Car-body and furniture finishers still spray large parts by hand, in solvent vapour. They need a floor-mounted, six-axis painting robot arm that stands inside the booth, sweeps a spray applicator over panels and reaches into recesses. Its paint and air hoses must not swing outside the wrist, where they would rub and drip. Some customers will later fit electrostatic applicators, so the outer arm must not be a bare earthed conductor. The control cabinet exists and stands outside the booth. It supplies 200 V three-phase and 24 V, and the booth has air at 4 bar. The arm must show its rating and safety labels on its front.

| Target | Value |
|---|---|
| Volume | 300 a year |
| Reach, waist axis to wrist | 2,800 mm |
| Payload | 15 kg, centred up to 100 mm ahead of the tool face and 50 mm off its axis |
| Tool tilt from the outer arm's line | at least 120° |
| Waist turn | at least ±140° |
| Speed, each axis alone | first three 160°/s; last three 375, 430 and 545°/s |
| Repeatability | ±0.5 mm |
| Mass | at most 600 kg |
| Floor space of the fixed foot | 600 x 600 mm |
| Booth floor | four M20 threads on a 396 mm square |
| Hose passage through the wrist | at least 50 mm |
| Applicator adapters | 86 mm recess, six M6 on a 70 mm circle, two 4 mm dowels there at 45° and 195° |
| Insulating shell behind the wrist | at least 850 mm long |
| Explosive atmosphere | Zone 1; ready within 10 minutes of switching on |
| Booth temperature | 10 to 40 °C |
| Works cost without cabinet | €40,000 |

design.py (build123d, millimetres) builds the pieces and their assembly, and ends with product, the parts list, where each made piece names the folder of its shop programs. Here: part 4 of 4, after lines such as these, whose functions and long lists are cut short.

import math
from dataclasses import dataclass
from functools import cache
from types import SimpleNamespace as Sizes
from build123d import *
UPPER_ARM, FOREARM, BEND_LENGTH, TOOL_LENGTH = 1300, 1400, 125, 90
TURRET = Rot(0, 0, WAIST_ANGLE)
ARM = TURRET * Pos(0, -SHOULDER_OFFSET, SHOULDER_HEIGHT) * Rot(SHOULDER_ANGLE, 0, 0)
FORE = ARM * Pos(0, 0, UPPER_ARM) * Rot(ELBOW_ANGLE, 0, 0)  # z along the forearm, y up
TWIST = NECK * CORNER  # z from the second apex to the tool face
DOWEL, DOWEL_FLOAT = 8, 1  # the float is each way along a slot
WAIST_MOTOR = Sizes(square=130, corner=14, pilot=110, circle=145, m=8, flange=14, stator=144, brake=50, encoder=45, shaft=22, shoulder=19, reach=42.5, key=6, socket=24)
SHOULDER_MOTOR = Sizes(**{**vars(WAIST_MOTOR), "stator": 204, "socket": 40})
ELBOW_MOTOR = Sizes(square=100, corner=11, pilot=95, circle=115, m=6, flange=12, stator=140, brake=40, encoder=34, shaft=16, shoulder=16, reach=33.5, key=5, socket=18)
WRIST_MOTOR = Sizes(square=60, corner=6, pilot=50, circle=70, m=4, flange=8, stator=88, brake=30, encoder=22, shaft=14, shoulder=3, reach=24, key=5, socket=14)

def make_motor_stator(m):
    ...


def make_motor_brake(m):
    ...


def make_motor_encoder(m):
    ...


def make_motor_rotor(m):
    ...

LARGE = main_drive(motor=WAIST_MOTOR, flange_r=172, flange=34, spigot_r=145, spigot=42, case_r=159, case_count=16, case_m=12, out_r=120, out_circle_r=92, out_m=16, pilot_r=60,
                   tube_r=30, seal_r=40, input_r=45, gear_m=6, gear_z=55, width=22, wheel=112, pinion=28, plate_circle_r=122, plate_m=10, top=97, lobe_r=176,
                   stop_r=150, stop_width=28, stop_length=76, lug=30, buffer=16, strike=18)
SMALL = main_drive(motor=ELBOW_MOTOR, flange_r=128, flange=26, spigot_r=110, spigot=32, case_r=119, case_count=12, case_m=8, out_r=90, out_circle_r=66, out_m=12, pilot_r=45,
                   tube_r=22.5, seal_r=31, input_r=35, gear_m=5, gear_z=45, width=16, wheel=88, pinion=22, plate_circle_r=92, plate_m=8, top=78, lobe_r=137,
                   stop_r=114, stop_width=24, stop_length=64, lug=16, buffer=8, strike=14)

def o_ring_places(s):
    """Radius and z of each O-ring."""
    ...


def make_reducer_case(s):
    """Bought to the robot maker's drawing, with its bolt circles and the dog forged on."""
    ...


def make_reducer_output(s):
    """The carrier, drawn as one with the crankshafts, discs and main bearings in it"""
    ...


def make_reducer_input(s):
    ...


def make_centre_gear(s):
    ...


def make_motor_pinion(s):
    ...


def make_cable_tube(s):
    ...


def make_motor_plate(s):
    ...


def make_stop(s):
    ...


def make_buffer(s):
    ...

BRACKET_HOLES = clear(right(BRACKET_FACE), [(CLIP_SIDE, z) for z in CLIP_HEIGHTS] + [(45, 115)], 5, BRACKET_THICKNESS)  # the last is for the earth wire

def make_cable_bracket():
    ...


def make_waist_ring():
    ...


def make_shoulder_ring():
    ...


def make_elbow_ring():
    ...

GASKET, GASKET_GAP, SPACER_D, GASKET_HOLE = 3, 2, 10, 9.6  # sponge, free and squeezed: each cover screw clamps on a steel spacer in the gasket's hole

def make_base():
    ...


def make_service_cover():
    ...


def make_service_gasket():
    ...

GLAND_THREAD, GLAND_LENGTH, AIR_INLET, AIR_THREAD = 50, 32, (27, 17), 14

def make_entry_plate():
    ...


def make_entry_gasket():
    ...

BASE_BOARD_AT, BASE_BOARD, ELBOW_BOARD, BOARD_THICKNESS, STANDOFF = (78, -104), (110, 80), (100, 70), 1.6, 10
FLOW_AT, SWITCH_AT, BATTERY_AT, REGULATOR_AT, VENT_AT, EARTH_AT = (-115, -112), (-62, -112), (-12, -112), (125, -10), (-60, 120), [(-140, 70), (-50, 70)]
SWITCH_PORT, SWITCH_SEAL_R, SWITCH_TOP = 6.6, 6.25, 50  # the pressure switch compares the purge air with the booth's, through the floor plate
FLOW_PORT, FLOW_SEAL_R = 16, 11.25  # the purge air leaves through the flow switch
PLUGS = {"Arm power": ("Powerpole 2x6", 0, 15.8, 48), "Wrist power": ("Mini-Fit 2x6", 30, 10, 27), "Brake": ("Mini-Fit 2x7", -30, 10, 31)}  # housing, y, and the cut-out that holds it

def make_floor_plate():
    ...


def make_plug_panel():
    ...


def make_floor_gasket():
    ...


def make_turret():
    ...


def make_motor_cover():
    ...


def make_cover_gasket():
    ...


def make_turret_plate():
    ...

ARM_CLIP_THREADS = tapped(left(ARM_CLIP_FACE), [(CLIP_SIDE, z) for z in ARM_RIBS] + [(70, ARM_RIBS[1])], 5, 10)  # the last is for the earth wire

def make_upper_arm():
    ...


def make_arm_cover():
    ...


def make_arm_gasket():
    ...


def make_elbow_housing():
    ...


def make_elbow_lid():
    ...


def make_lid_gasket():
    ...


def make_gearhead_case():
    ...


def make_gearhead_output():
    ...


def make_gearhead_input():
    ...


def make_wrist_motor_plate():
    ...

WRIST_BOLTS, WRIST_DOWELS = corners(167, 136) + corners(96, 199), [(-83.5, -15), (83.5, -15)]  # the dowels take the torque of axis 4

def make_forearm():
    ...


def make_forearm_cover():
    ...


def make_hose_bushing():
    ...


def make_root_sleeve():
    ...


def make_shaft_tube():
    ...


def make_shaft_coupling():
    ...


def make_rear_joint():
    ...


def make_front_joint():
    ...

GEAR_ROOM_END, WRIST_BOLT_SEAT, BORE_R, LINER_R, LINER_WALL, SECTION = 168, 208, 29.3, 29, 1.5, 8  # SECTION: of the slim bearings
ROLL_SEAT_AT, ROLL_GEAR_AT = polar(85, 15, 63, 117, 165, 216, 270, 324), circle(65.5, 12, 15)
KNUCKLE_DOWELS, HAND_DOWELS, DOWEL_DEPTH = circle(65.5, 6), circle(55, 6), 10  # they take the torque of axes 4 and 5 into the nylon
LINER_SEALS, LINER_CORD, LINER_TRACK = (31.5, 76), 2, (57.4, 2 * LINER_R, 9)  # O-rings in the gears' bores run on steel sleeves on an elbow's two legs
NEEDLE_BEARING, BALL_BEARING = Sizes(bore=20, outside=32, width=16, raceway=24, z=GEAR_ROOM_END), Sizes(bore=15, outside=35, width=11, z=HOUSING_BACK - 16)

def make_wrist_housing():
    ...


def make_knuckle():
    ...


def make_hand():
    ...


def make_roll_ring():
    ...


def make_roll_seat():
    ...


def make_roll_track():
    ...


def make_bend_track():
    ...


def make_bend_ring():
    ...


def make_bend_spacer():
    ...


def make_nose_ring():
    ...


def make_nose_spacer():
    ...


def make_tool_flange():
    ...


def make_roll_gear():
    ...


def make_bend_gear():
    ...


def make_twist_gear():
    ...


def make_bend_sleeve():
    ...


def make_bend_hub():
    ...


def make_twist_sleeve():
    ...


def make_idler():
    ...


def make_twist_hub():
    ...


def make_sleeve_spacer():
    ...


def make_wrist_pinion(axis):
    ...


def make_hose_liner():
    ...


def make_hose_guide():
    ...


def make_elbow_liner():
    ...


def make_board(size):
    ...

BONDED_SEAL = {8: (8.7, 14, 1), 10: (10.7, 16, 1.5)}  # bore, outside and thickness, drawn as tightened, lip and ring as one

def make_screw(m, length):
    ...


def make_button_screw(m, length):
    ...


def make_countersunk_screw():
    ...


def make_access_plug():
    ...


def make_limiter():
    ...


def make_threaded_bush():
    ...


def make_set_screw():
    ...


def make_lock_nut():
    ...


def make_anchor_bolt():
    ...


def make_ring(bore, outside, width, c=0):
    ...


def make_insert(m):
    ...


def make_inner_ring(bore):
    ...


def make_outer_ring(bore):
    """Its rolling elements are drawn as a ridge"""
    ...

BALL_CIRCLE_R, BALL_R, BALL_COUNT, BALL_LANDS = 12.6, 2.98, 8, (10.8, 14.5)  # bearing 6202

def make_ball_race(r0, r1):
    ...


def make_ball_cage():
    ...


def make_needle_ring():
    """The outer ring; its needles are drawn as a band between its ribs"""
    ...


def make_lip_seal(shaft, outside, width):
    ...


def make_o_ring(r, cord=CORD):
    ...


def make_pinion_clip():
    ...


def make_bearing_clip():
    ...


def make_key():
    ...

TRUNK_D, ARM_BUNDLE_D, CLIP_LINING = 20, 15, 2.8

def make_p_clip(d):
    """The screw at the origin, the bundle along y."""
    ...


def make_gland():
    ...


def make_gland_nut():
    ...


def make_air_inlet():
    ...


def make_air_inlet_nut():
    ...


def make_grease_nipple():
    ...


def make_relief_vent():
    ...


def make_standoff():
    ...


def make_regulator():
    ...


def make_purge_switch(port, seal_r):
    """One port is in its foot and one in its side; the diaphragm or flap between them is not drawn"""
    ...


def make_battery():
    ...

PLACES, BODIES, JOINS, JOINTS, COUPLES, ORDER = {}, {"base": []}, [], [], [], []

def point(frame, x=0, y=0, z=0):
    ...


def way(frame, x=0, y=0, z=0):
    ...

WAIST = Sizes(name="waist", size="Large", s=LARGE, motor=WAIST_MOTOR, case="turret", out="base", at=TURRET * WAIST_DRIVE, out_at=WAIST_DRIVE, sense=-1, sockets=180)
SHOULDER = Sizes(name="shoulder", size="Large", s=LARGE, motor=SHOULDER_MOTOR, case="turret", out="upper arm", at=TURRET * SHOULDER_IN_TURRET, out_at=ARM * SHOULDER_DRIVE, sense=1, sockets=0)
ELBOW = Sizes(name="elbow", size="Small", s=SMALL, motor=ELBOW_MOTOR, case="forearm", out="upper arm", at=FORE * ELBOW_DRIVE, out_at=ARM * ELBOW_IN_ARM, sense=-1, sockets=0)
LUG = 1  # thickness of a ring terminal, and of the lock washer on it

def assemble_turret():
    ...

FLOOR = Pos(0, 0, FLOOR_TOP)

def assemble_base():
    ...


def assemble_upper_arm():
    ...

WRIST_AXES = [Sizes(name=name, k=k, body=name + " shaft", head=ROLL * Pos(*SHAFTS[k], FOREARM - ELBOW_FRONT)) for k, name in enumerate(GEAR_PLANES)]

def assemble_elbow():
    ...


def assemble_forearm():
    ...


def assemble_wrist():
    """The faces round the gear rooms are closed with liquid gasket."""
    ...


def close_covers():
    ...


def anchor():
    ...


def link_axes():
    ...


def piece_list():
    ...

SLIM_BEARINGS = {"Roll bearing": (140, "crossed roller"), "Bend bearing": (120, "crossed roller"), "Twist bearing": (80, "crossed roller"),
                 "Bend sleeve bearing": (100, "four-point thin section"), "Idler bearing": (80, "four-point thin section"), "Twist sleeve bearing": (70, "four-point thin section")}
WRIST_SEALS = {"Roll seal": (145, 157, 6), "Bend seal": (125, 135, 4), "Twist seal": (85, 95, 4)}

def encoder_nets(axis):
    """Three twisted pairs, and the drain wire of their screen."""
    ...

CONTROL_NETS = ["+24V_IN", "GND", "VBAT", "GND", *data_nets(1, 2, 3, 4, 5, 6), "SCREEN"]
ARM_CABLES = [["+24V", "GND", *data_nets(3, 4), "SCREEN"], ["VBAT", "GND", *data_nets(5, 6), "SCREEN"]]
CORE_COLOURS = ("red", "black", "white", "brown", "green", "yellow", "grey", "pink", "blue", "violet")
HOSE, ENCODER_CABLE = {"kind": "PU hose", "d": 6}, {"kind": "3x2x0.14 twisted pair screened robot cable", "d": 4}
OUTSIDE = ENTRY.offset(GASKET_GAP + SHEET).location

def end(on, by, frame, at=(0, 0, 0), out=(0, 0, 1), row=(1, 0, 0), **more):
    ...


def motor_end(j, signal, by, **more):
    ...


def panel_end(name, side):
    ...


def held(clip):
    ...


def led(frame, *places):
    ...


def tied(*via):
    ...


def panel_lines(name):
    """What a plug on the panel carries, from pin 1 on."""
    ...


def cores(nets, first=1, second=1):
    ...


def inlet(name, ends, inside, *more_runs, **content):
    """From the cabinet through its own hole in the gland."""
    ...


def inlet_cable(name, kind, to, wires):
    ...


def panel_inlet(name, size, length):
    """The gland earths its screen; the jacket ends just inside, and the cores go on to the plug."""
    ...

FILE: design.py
def switch_inlet(name, at, net, length, *places):
    """Intrinsically safe, straight from its barrier in the cabinet: it meets no other circuit in the robot."""
    plug = end(name + "-1", "M8 3", FLOOR * Pos(*at, SWITCH_TOP), fitted_in_place=True, keyed="by its length and a numbered sleeve")
    return inlet(name, {"switch": plug}, [length, *led(FLOOR, *places), "switch"],
                 cables=inlet_cable(name, "2x0.25 screened blue cable", "switch", [[net, "1", "1", "brown", 0.008], [net + "_RTN", "2", "3", "blue", 0.008]]))


def inlet_harnesses():
    board = {"board": "Base board-1", "ref": "J1", "fitted_in_place": True}
    earth = end("Floor plate-1", "ring M5", FLOOR * Pos(*EARTH_AT[0]), out=(0, -1, 0), row=(0, 0, 1), fitted_in_place=True)
    air = {"union": end("Air inlet-1", "fitting", OUTSIDE * Pos(*AIR_INLET, -24), out=(0, 0, -1)), "regulator": end("Purge regulator-1", "fitting", FLOOR * Pos(*REGULATOR_AT), (0, 21, 32), (0, 1, 0))}
    return [panel_inlet("Arm power", 5.4, 116), panel_inlet("Wrist power", 0.75, 126), panel_inlet("Brake", 0.5, 126),
            switch_inlet("Flow switch", FLOW_AT, "FLOW", 248, (-185, -20, 82), (-142, -62, 112), (-120, -100, 118)),
            switch_inlet("Pressure switch", SWITCH_AT, "PRESSURE", 288, (-180, -10, 86), (-110, -50, 112), (-70, -100, 118)),
            inlet("Signal", {"board": board}, [458, *led(FLOOR, (-170, 0, 92), (-70, -35, 105), (50, -115, 100), (94, -131, 65)), "board"],
                  cables=inlet_cable("Signal", "8x2x0.14 twisted pair screened cable", "board", cores(CONTROL_NETS))),
            inlet("Earth", {"earth": earth}, [205, *led(FLOOR, (-185, 0, 78), (-150, 16, 38), (-140, 30, 8)), "earth"], wires=[["PE", "controller.1", "earth.1", "4 mm2 green-yellow"]]),
            {"name": "Air inlet", "after": LAST_SCREW, "ends": air, "runs": [["union", 475, *led(FLOOR, (-165, -24, 110), (-100, 20, 140), (20, 85, 95), (108, 72, 40), (125, 40, 32)), "regulator"]],
             "cables": [HOSE | {"from": "union", "to": "regulator"}]}]


def battery_lead():
    return {"name": "Battery lead", "after": LAST_SCREW, "ends": {"cells": end("Battery pack-1", "lead", FLOOR * Pos(*BATTERY_AT), (0, -12, 55)), "board": {"board": "Base board-1", "ref": "J4"}},
            "runs": [{"via": ["cells", 115, *led(FLOOR, (18, -130, 78)), "board"], "cover": "twisted"}],
            "wires": [[net, f"cells.{k + 1}", f"board.{k + 1}", f"AWG22 {CORE_COLOURS[k]}", 0.02] for k, net in enumerate(("CELL", "GND"))]}


def trunk_harness():
    base, elbow = {"board": "Base board-1"}, {"board": "Elbow board-1"}
    floor_stud, arm_stud = FLOOR * Pos(*EARTH_AT[1]) * Rot(0, 0, 180), ARM * ARM_CLIP_THREADS.seats()[-1]
    turret_stud, elbow_stud = (PLACES["Cable bracket"][k] * BRACKET_HOLES.seats()[-1] for k in (0, 3))
    studs = {"Floor plate-1": floor_stud, "Cable bracket-1": turret_stud, "Upper arm-1": arm_stud, "Cable bracket-4": elbow_stud}
    return {"name": "Trunk", "after": LAST_SCREW,
            "ends": {**{name: panel_end(name, 1) for name in PLUGS}, "turret": base | {"ref": "J2"}, "arm": base | {"ref": "J3"}, "elbow": elbow | {"ref": "J1"},
                     "air": end("Purge regulator-1", "fitting", FLOOR * Pos(*REGULATOR_AT), (0, -21, 32), (0, -1, 0)),
                     **{f"pe{k}": end(on, "ring M5", stud, out=(0, 1, 0), row=(0, 0, 1)) for k, (on, stud) in enumerate(studs.items())},
                     "purge": {"by": "open", "body": "forearm", "at": point(FORE, 70), "out": way(FORE, -1)},
                     "m1": motor_end(WAIST, 0, "M23 6"), "e1": motor_end(WAIST, 1, "M12 8"), "m2": motor_end(SHOULDER, 0, "M40 6"), "e2": motor_end(SHOULDER, 1, "M12 8"),
                     "m3": motor_end(ELBOW, 0, "Mega-Fit 2x3"), **{f"m{4 + w.k}": motor_end(w, 0, "Mini-Fit 2x3") for w in WRIST_AXES}},
            "holds": {"base": held(base_clip), "waist": held(WAIST.clip), "shoulder": held(SHOULDER.clip), "top": held(ELBOW.clip), **{f"arm{k + 1}": held(clip) for k, clip in enumerate(arm_clips)}},
            # Through the three joints the wires lie loose, so that they can twist; the cable tubes' bores are coated with PTFE.
            # The clips are closed with each axis at the middle of its range: 330, 370 and 460 degrees a metre each way along the three axes.
            "runs": [tied("Arm power", 118, *led(FLOOR, (-25, 0, 52)), "base"),
                     tied("Wrist power", 122, *led(FLOOR, (-30, 12, 54)), "base"),
                     tied("Brake", 122, *led(FLOOR, (-30, -20, 54)), "base"),
                     tied("turret", 190, *led(FLOOR, (55, -72, 68), (20, -30, 42)), "base"),
                     tied("arm", 210, *led(FLOOR, (90, -70, 68), (30, -22, 42)), "base"),
                     ["air", 200, *led(FLOOR, (30, -5, 32)), "base", 480, *led(TURRET, (15, -20, 170), (0, 0, 235), (0, 0, 400), (10, -25, 480)), "waist"],
                     tied("waist", 295, *led(TURRET, (40, -10, 595), (170, 0, 585), (200, 5, 545)), "m1"),
                     tied("waist", 205, *led(TURRET, (30, 0, 590), (62, 2, 548), (70, -26, 508)), "m2"),
                     ["waist", 295, *led(TURRET, (40, -20, 620), (130, -35, 630), (170, 0, 620)), "e1"],
                     ["waist", 285, *led(TURRET, (45, -5, 605), (130, -30, 550), (165, -70, 548)), "e2"],
                     tied("waist", 330, *led(TURRET, (25, 5, 650), (85, -20, 715), (100, -75, 722)), "shoulder"),
                     ["shoulder", 645, *led(ARM, (-335, 0, 0), (-382, 0, 22), (-397, 0, 80)), "arm1"],
                     tied("arm1", 292, "arm2", 292, "arm3", 292, "arm4"),
                     ["arm4", 597, *led(ARM * Pos(0, 0, UPPER_ARM), (-397, 0, -80), (-382, 0, -22), (-335, 0, 0)), "top", 43, "purge"],
                     tied("top", 240, *led(FORE, (62, -10, -40), (40, -45, -105), (0, -78, -108)), "m3"),
                     tied("top", 280, *led(FORE, (62, 0, -40), (30, 10, -105), (-45, 50, -105)), "m4"),
                     tied("top", 260, *led(FORE, (62, 0, -40), (45, 15, -110), (8, 75, -105)), "m5"),
                     tied("top", 205, *led(FORE, (62, 0, -40), (68, 10, -100), (65, 45, -102)), "m6"),
                     ["top", 195, *led(FORE, (68, -8, -40), (50, -22, -90)), "elbow"],
                     ["pe0", 160, *led(FLOOR, (-35, 15, 15), (-8, 0, 40)), "base"],
                     ["waist", 120, *led(turret_stud, (-20, 70, 8)), "pe1"],
                     ["arm2", 150, *led(arm_stud, (-35, 60, 10)), "pe2"],
                     ["top", 110, *led(elbow_stud, (-20, 66, 6)), "pe3"]],
            "wires": [[w.net, f"{name}.{k}", w.motor, f"{w.size} PTFE flex 600 V {w.colour}", w.amps] for name in PLUGS for k, w in enumerate(panel_lines(name), 1)]
            + [["PE", f"pe{k}.1", f"pe{k + 1}.1", "2.5 mm2 PTFE flex green-yellow"] for k in range(3)],
            "cables": [ENCODER_CABLE | {"from": "turret", "to": f"e{axis}", "cores": cores(encoder_nets(axis), 7 * axis - 6)} for axis in (1, 2)]
            + [ENCODER_CABLE | {"from": "arm", "to": "elbow", "cores": cores(nets, 8 * k + 1, 8 * k + 1)} for k, nets in enumerate(ARM_CABLES)] + [HOSE | {"from": "air", "to": "purge"}]}


def motor_lead(axis, j, length, *places):
    """To the encoder of one of the four motors in the elbow."""
    return {"name": f"Axis {axis} lead", "after": LAST_SCREW, "ends": {"motor": motor_end(j, 1, "Micro-Fit 2x4"), "board": {"board": "Elbow board-1", "ref": f"J{axis}", "keyed": "by a numbered sleeve"}},
            "runs": [["motor", length, *led(FORE, *places), "board"]], "cables": [ENCODER_CABLE | {"from": "motor", "to": "board", "cores": cores(encoder_nets(axis))}]}


LAST_SCREW = f"Screw M6x45-{len(ROLL_SEAT_AT + WRIST_BOLTS)}"  # of the wrist; the covers come after the wiring


def copies(name, piece):
    return [frame * piece for frame in PLACES[name]]


if __name__ == "__main__":
    link_axes()
    assemble_turret()
    base_clip = assemble_base()
    arm_clips = assemble_upper_arm()
    assemble_elbow()
    assemble_forearm()
    assemble_wrist()
    close_covers()
    anchor()
    assembly = Compound(children=[
        *copies("Base", make_base()),  # Base
        *copies("Floor plate", make_floor_plate()),  # Floor plate
        *copies("Floor gasket", make_floor_gasket()),  # Floor gasket
        *copies("Service cover", make_service_cover()),  # Service cover
        *copies("Service gasket", make_service_gasket()),  # Service gasket
        *copies("Entry plate", make_entry_plate()),  # Entry plate
        *copies("Entry gasket", make_entry_gasket()),  # Entry gasket
        *copies("Waist ring", make_waist_ring()),  # Waist ring
        *copies("Turret", make_turret()),  # Turret
        *copies("Turret plate", make_turret_plate()),  # Turret plate
        *copies("Motor cover", make_motor_cover()),  # Motor cover
        *copies("Cover gasket", make_cover_gasket()),  # Cover gasket
        *copies("Shoulder ring", make_shoulder_ring()),  # Shoulder ring
        *copies("Upper arm", make_upper_arm()),  # Upper arm
        *copies("Arm cover", make_arm_cover()),  # Arm cover
        *copies("Arm gasket", make_arm_gasket()),  # Arm gasket
        *copies("Elbow ring", make_elbow_ring()),  # Elbow ring
        *copies("Elbow housing", make_elbow_housing()),  # Elbow housing
        *copies("Elbow lid", make_elbow_lid()),  # Elbow lid
        *copies("Lid gasket", make_lid_gasket()),  # Lid gasket
        *copies("Wrist motor plate", make_wrist_motor_plate()),  # Wrist motor plate
        *copies("Forearm", make_forearm()),  # Forearm
        *copies("Forearm cover", make_forearm_cover()),  # Forearm cover
        *copies("Hose bushing", make_hose_bushing()),  # Hose bushing
        *copies("Hose guide", make_hose_guide()),  # Hose guide
        *copies("Root sleeve", make_root_sleeve()),  # Root sleeve
        *copies("Shaft tube", make_shaft_tube()),  # Shaft tube
        *copies("Shaft coupling", make_shaft_coupling()),  # Shaft coupling
        *copies("Wrist housing", make_wrist_housing()),  # Wrist housing
        *copies("Roll ring", make_roll_ring()),  # Roll ring
        *copies("Roll seat", make_roll_seat()),  # Roll seat
        *copies("Roll track", make_roll_track()),  # Roll track
        *copies("Bend track", make_bend_track()),  # Bend track
        *copies("Bend spacer", make_bend_spacer()),  # Bend spacer
        *copies("Nose spacer", make_nose_spacer()),  # Nose spacer
        *copies("Knuckle", make_knuckle()),  # Knuckle
        *copies("Bend ring", make_bend_ring()),  # Bend ring
        *copies("Hand", make_hand()),  # Hand
        *copies("Nose ring", make_nose_ring()),  # Nose ring
        *copies("Tool flange", make_tool_flange()),  # Tool flange
        *copies("Roll gear", make_roll_gear()),  # Roll gear
        *copies("Bend gear", make_bend_gear()),  # Bend gear
        *copies("Twist gear", make_twist_gear()),  # Twist gear
        *copies("Bend sleeve", make_bend_sleeve()),  # Bend sleeve
        *copies("Bend hub", make_bend_hub()),  # Bend hub
        *copies("Twist sleeve", make_twist_sleeve()),  # Twist sleeve
        *copies("Idler", make_idler()),  # Idler
        *copies("Twist hub", make_twist_hub()),  # Twist hub
        *copies("Sleeve spacer", make_sleeve_spacer()),  # Sleeve spacer
        *copies("Large stop", make_stop(LARGE)),  # Large stop
        *copies("Small stop", make_stop(SMALL)),  # Small stop
        *copies("Large buffer", make_buffer(LARGE)),  # Large buffer
        *copies("Small buffer", make_buffer(SMALL)),  # Small buffer
        *copies("Cable bracket", make_cable_bracket()),  # Cable bracket
        *copies("Roll pinion", make_wrist_pinion("roll")),  # Roll pinion
        *copies("Bend pinion", make_wrist_pinion("bend")),  # Bend pinion
        *copies("Twist pinion", make_wrist_pinion("twist")),  # Twist pinion
        *copies("Hose liner", make_hose_liner()),  # Hose liner
        *copies("Elbow liner", make_elbow_liner()),  # Elbow liner
        *copies("Base board", make_board(BASE_BOARD)),  # Base board
        *copies("Elbow board", make_board(ELBOW_BOARD)),  # Elbow board
        *copies("Large motor plate", make_motor_plate(LARGE)),  # Large motor plate
        *copies("Large centre gear", make_centre_gear(LARGE)),  # Large centre gear
        *copies("Large cable tube", make_cable_tube(LARGE)),  # Large cable tube
        *copies("Large reducer case", make_reducer_case(LARGE)),  # Large reducer case
        *copies("Large reducer output", make_reducer_output(LARGE)),  # Large reducer output
        *copies("Large reducer input", make_reducer_input(LARGE)),  # Large reducer input
        *copies("Large pinion", make_motor_pinion(LARGE)),  # Large pinion
        *copies("Large output seal", make_lip_seal(2 * LARGE.out_r, 2 * LARGE.out_r + 20, 12)),  # Large output seal
        *copies("Large tube seal", make_lip_seal(2 * LARGE.tube_r, 2 * LARGE.seal_r, 8)),  # Large tube seal
        *copies("Large plate O-ring", make_o_ring(o_ring_places(LARGE)["plate"][0])),  # Large plate O-ring
        *copies("Large output O-ring", make_o_ring(o_ring_places(LARGE)["output"][0])),  # Large output O-ring
        *copies("Large tube O-ring", make_o_ring(o_ring_places(LARGE)["tube"][0])),  # Large tube O-ring
        *copies("Large motor O-ring", make_o_ring(o_ring_places(LARGE)["motor"][0])),  # Large motor O-ring
        *copies("Small motor plate", make_motor_plate(SMALL)),  # Small motor plate
        *copies("Small centre gear", make_centre_gear(SMALL)),  # Small centre gear
        *copies("Small cable tube", make_cable_tube(SMALL)),  # Small cable tube
        *copies("Small reducer case", make_reducer_case(SMALL)),  # Small reducer case
        *copies("Small reducer output", make_reducer_output(SMALL)),  # Small reducer output
        *copies("Small reducer input", make_reducer_input(SMALL)),  # Small reducer input
        *copies("Small pinion", make_motor_pinion(SMALL)),  # Small pinion
        *copies("Small output seal", make_lip_seal(2 * SMALL.out_r, 2 * SMALL.out_r + 20, 12)),  # Small output seal
        *copies("Small tube seal", make_lip_seal(2 * SMALL.tube_r, 2 * SMALL.seal_r, 8)),  # Small tube seal
        *copies("Small plate O-ring", make_o_ring(o_ring_places(SMALL)["plate"][0])),  # Small plate O-ring
        *copies("Small output O-ring", make_o_ring(o_ring_places(SMALL)["output"][0])),  # Small output O-ring
        *copies("Small tube O-ring", make_o_ring(o_ring_places(SMALL)["tube"][0])),  # Small tube O-ring
        *copies("Small motor O-ring", make_o_ring(o_ring_places(SMALL)["motor"][0])),  # Small motor O-ring
        *copies("Waist motor stator", make_motor_stator(WAIST_MOTOR)),  # Waist motor stator
        *copies("Waist motor brake", make_motor_brake(WAIST_MOTOR)),  # Waist motor brake
        *copies("Waist motor encoder", make_motor_encoder(WAIST_MOTOR)),  # Waist motor encoder
        *copies("Waist motor rotor", make_motor_rotor(WAIST_MOTOR)),  # Waist motor rotor
        *copies("Shoulder motor stator", make_motor_stator(SHOULDER_MOTOR)),  # Shoulder motor stator
        *copies("Shoulder motor brake", make_motor_brake(SHOULDER_MOTOR)),  # Shoulder motor brake
        *copies("Shoulder motor encoder", make_motor_encoder(SHOULDER_MOTOR)),  # Shoulder motor encoder
        *copies("Shoulder motor rotor", make_motor_rotor(SHOULDER_MOTOR)),  # Shoulder motor rotor
        *copies("Elbow motor stator", make_motor_stator(ELBOW_MOTOR)),  # Elbow motor stator
        *copies("Elbow motor brake", make_motor_brake(ELBOW_MOTOR)),  # Elbow motor brake
        *copies("Elbow motor encoder", make_motor_encoder(ELBOW_MOTOR)),  # Elbow motor encoder
        *copies("Elbow motor rotor", make_motor_rotor(ELBOW_MOTOR)),  # Elbow motor rotor
        *copies("Wrist motor stator", make_motor_stator(WRIST_MOTOR)),  # Wrist motor stator
        *copies("Wrist motor brake", make_motor_brake(WRIST_MOTOR)),  # Wrist motor brake
        *copies("Wrist motor encoder", make_motor_encoder(WRIST_MOTOR)),  # Wrist motor encoder
        *copies("Wrist motor rotor", make_motor_rotor(WRIST_MOTOR)),  # Wrist motor rotor
        *copies("Gearhead case", make_gearhead_case()),  # Gearhead case
        *copies("Gearhead output", make_gearhead_output()),  # Gearhead output
        *copies("Gearhead input", make_gearhead_input()),  # Gearhead input
        *copies("Roll bearing inner ring", make_inner_ring(SLIM_BEARINGS["Roll bearing"][0])),  # Roll bearing inner ring
        *copies("Roll bearing outer ring", make_outer_ring(SLIM_BEARINGS["Roll bearing"][0])),  # Roll bearing outer ring
        *copies("Bend bearing inner ring", make_inner_ring(SLIM_BEARINGS["Bend bearing"][0])),  # Bend bearing inner ring
        *copies("Bend bearing outer ring", make_outer_ring(SLIM_BEARINGS["Bend bearing"][0])),  # Bend bearing outer ring
        *copies("Twist bearing inner ring", make_inner_ring(SLIM_BEARINGS["Twist bearing"][0])),  # Twist bearing inner ring
        *copies("Twist bearing outer ring", make_outer_ring(SLIM_BEARINGS["Twist bearing"][0])),  # Twist bearing outer ring
        *copies("Bend sleeve bearing inner ring", make_inner_ring(SLIM_BEARINGS["Bend sleeve bearing"][0])),  # Bend sleeve bearing inner ring
        *copies("Bend sleeve bearing outer ring", make_outer_ring(SLIM_BEARINGS["Bend sleeve bearing"][0])),  # Bend sleeve bearing outer ring
        *copies("Idler bearing inner ring", make_inner_ring(SLIM_BEARINGS["Idler bearing"][0])),  # Idler bearing inner ring
        *copies("Idler bearing outer ring", make_outer_ring(SLIM_BEARINGS["Idler bearing"][0])),  # Idler bearing outer ring
        *copies("Twist sleeve bearing inner ring", make_inner_ring(SLIM_BEARINGS["Twist sleeve bearing"][0])),  # Twist sleeve bearing inner ring
        *copies("Twist sleeve bearing outer ring", make_outer_ring(SLIM_BEARINGS["Twist sleeve bearing"][0])),  # Twist sleeve bearing outer ring
        *copies("Pinion bearing inner ring", make_ball_race(BALL_BEARING.bore / 2, BALL_LANDS[0])),  # Pinion bearing inner ring
        *copies("Pinion bearing outer ring", make_ball_race(BALL_LANDS[1], BALL_BEARING.outside / 2)),  # Pinion bearing outer ring
        *copies("Pinion bearing balls", make_ball_cage()),  # Pinion bearing balls
        *copies("Needle bearing inner ring", make_ring(NEEDLE_BEARING.bore, NEEDLE_BEARING.raceway, NEEDLE_BEARING.width, 0.45)),  # Needle bearing inner ring
        *copies("Needle bearing outer ring", make_needle_ring()),  # Needle bearing outer ring
        *copies("Roll seal", make_lip_seal(*WRIST_SEALS["Roll seal"])),  # Roll seal
        *copies("Bend seal", make_lip_seal(*WRIST_SEALS["Bend seal"])),  # Bend seal
        *copies("Twist seal", make_lip_seal(*WRIST_SEALS["Twist seal"])),  # Twist seal
        *copies("Plug panel", make_plug_panel()),  # Plug panel
        *copies("Purge regulator", make_regulator()),  # Purge regulator
        *copies("Pressure switch", make_purge_switch(SWITCH_PORT, SWITCH_SEAL_R)),  # Pressure switch
        *copies("Flow switch", make_purge_switch(FLOW_PORT, FLOW_SEAL_R)),  # Flow switch
        *copies("Battery pack", make_battery()),  # Battery pack
        *copies("Relief vent", make_relief_vent()),  # Relief vent
        *copies("Cable gland", make_gland()),  # Cable gland
        *copies("Gland nut", make_gland_nut()),  # Gland nut
        *copies("Air inlet", make_air_inlet()),  # Air inlet
        *copies("Air inlet nut", make_air_inlet_nut()),  # Air inlet nut
        *copies("Trunk clip", make_p_clip(TRUNK_D)),  # Trunk clip
        *copies("Arm clip", make_p_clip(ARM_BUNDLE_D)),  # Arm clip
        *copies("Grease nipple", make_grease_nipple()),  # Grease nipple
        *copies("Standoff", make_standoff()),  # Standoff
        *copies("Pinion clip", make_pinion_clip()),  # Pinion clip
        *copies("Bearing clip", make_bearing_clip()),  # Bearing clip
        *copies("Pinion key", make_key()),  # Pinion key
        *copies("Pinion washer", make_ring(9, 28, 3)),  # Pinion washer
        *copies("Dowel", make_ring(0, DOWEL, 24, 0.6)),  # Dowel
        *copies("Anchor bolt", make_anchor_bolt()),  # Anchor bolt
        *copies("Set screw", make_set_screw()),  # Set screw
        *copies("Nylon screw", make_button_screw(5, 10)),  # Nylon screw
        *copies("Earth screw", make_screw(5, 8)),  # Earth screw
        *copies("Earth bolt", make_screw(5, 12)),  # Earth bolt
        *copies("Earth washer", make_ring(5.3, 9, LUG)),  # Earth washer
        *copies("Lock nut", make_lock_nut()),  # Lock nut
        *copies("Grease plug", make_screw(8, 12)),  # Grease plug
        *copies("Bonded seal M8", make_ring(*BONDED_SEAL[8])),  # Bonded seal M8
        *copies("Bonded seal M10", make_ring(*BONDED_SEAL[10])),  # Bonded seal M10
        *copies("Flange dowel", make_ring(0, 4, 20, 0.4)),  # Flange dowel
        *copies("Shell dowel", make_ring(0, 5, 2 * DOWEL_DEPTH, 0.5)),  # Shell dowel
        *copies("Countersunk screw", make_countersunk_screw()),  # Countersunk screw
        *copies("Wrist plug", make_button_screw(6, 10)),  # Wrist plug
        *copies("Liner O-ring", make_o_ring(LINER_R + LINER_CORD / 2, LINER_CORD)),  # Liner O-ring
        *copies("Liner track", make_ring(*LINER_TRACK)),  # Liner track
        *copies("Bolt sleeve", make_limiter()),  # Bolt sleeve
        *copies("Threaded bush", make_threaded_bush()),  # Threaded bush
        *copies("Access plug", make_access_plug()),  # Access plug
        *copies("Rear joint", make_rear_joint()),  # Rear joint
        *copies("Front joint", make_front_joint()),  # Front joint
        *copies("Switch O-ring", make_o_ring(SWITCH_SEAL_R)),  # Switch O-ring
        *copies("Outlet O-ring", make_o_ring(FLOW_SEAL_R)),  # Outlet O-ring
        *copies("Spacer washer", make_ring(6.4, SPACER_D, GASKET_GAP)),  # Spacer washer
        *copies("Insert M4", make_insert(4)),  # Insert M4
        *copies("Insert M6", make_insert(6)),  # Insert M6
        *copies("Screw M3x6", make_screw(3, 6)),  # Screw M3x6
        *copies("Screw M3x25", make_screw(3, 25)),  # Screw M3x25
        *copies("Screw M4x8", make_screw(4, 8)),  # Screw M4x8
        *copies("Screw M4x16", make_screw(4, 16)),  # Screw M4x16
        *copies("Screw M4x20", make_screw(4, 20)),  # Screw M4x20
        *copies("Screw M4x25", make_screw(4, 25)),  # Screw M4x25
        *copies("Screw M5x10", make_screw(5, 10)),  # Screw M5x10
        *copies("Screw M5x12", make_screw(5, 12)),  # Screw M5x12
        *copies("Screw M5x16", make_screw(5, 16)),  # Screw M5x16
        *copies("Screw M6x20", make_screw(6, 20)),  # Screw M6x20
        *copies("Screw M6x25", make_screw(6, 25)),  # Screw M6x25
        *copies("Screw M6x45", make_screw(6, 45)),  # Screw M6x45
        *copies("Screw M8x20", make_screw(8, 20)),  # Screw M8x20
        *copies("Screw M8x25", make_screw(8, 25)),  # Screw M8x25
        *copies("Screw M8x35", make_screw(8, 35)),  # Screw M8x35
        *copies("Screw M8x40", make_screw(8, 40)),  # Screw M8x40

        *copies("Screw M10x25", make_screw(10, 25)),  # Screw M10x25
        *copies("Screw M10x40", make_screw(10, 40)),  # Screw M10x40
        *copies("Screw M10x55", make_screw(10, 55)),  # Screw M10x55
        *copies("Screw M12x45", make_screw(12, 45)),  # Screw M12x45
        *copies("Screw M16x60", make_screw(16, 60)),  # Screw M16x60
        *copies("Button screw M4x8", make_button_screw(4, 8)),  # Button screw M4x8
        *copies("Button screw M5x16", make_button_screw(5, 16)),  # Button screw M5x16
        *copies("Button screw M6x12", make_button_screw(6, 12)),  # Button screw M6x12
        *copies("Button screw M6x16", make_button_screw(6, 16)),  # Button screw M6x16
        *copies("Button screw M6x20", make_button_screw(6, 20)),  # Button screw M6x20
    ])
    product = {
        "name": "Six-axis painting robot with nylon forearm and hollow wrist",
        "yearly": 300,
        "pieces": piece_list(),
        "bodies": BODIES,
        "joins": JOINS,
        "joints": JOINTS,
        "couples": sorted(COUPLES, key=lambda c: c["follows"].endswith("rotor")),
        # Main axes: motor x 140 x 0.85. Wrist: 1.9 N m x 48, less losses; the small bevel gears limit axis 6.
        # The controller limits axis 4 to 170 N m, which puts 42.5 on its gearhead.
        # Each speed is for its axis alone; the controller keeps the sum at a wrist motor under 750 degrees a second, or 6000 rpm.
        # The motor of axis 6 turns with axis 4 as well as with axis 5
        "drives": [{"joint": j.name, "by": [j.parts[0], j.parts[3]], "rated": rated, "peak": peak, "speed": speed, "brake": True, **more}
                   for j, (rated, peak, speed, more) in zip((WAIST, SHOULDER, ELBOW, *WRIST_AXES), (
                       (1700, 4000, 160, {}), (2840, 6000, 160, {}), (760, 2000, 160, {}), (80, 170, 375, {}), (78, 160, 430, {"with": "roll"}), (40, 80, 545, {"with": "bend"})))],
        "tools": [{"on": "Tool flange-1", "at": point(TWIST, z=TOOL_LENGTH), "payload_kg": 15}],
        "order": ORDER,
        # All supplies come from the controller's cabinet, which holds the six servo amplifiers, the fuses, and the stop circuit that cuts drives and brake supply.
        # 200 V three-phase from amplifiers 1 to 6 (peaks of 50, 78, 36 and 3 x 15 A): the two power inlets, the plug panel, Trunk, the motors' power sockets.
        # 24 V for the brakes, 3.3 A in all: Brake inlet, the plug panel, Trunk, the brake contacts of those sockets. Each brake has its own pair, and in the cabinet
        # its own 2 A fuse, release switch and varistor; no diode lies across a coil, so it closes at once.
        # 24 V 0.3 A for signals, fused on the base board: each board makes 5 V for its encoders; each encoder's data pair runs to its amplifier.
        # 4.5 V from the battery pack keeps the encoders' counts. It is always live, so a resistor holds it to an intrinsically safe 45 mA.
        # 8 V 8 mA from two barriers reads the flow switch and the pressure switch, while all other supplies are off.
        # Purge: at 4 bar the regulator's bypass sends air to the elbow; it returns through arm, turret and base and leaves by the flow switch. After 6 minutes of
        # proved flow (900 L, five volumes) the cabinet drops the air to 1.5 bar and switches the supplies on; it cuts them all when the pressure switch opens.
        # Each motor has its earth wire; another runs from the floor plate to the turret, the upper arm and the elbow housing. The boards' standoffs earth the encoders' screens.
        "harnesses": [trunk_harness(), *inlet_harnesses(), battery_lead(),
                      motor_lead(3, ELBOW, 190, (55, -90, -105), (28, -78, -135), (20, -62, -110)), motor_lead(4, WRIST_AXES[0], 230, (-55, 30, -110), (20, 0, -140)),
                      motor_lead(5, WRIST_AXES[1], 190, (0, 55, -115), (45, 35, -135)), motor_lead(6, WRIST_AXES[2], 190, (55, 44, -115), (22, 28, -135), (25, 10, -95))],
        "show": [{"move": dict(zip(("waist", "shoulder", "elbow", "roll", "bend", "twist"), pose)), "seconds": seconds} for pose, seconds in (
            ((-35, 18, -25, 10, -40, 0), 1), ((45, 18, -25, -10, 45, 90), 1.2), ((45, 28, -10, -25, 50, 180), 0.6), ((-35, 28, -10, 25, -45, 280), 1.2),
            ((10, 5, -35, 110, 100, -280), 1.6), ((0, 0, 0, 0, 0, 0), 1.2))],
        "stands": False,
        "mounted": ["Base-1"],
        "part_of": "paint booth",
        "carries": [{"on": ["Tool flange-1"], "newtons": 150}],
        "spec": {"grams": 530000, "volts": 200},
    }
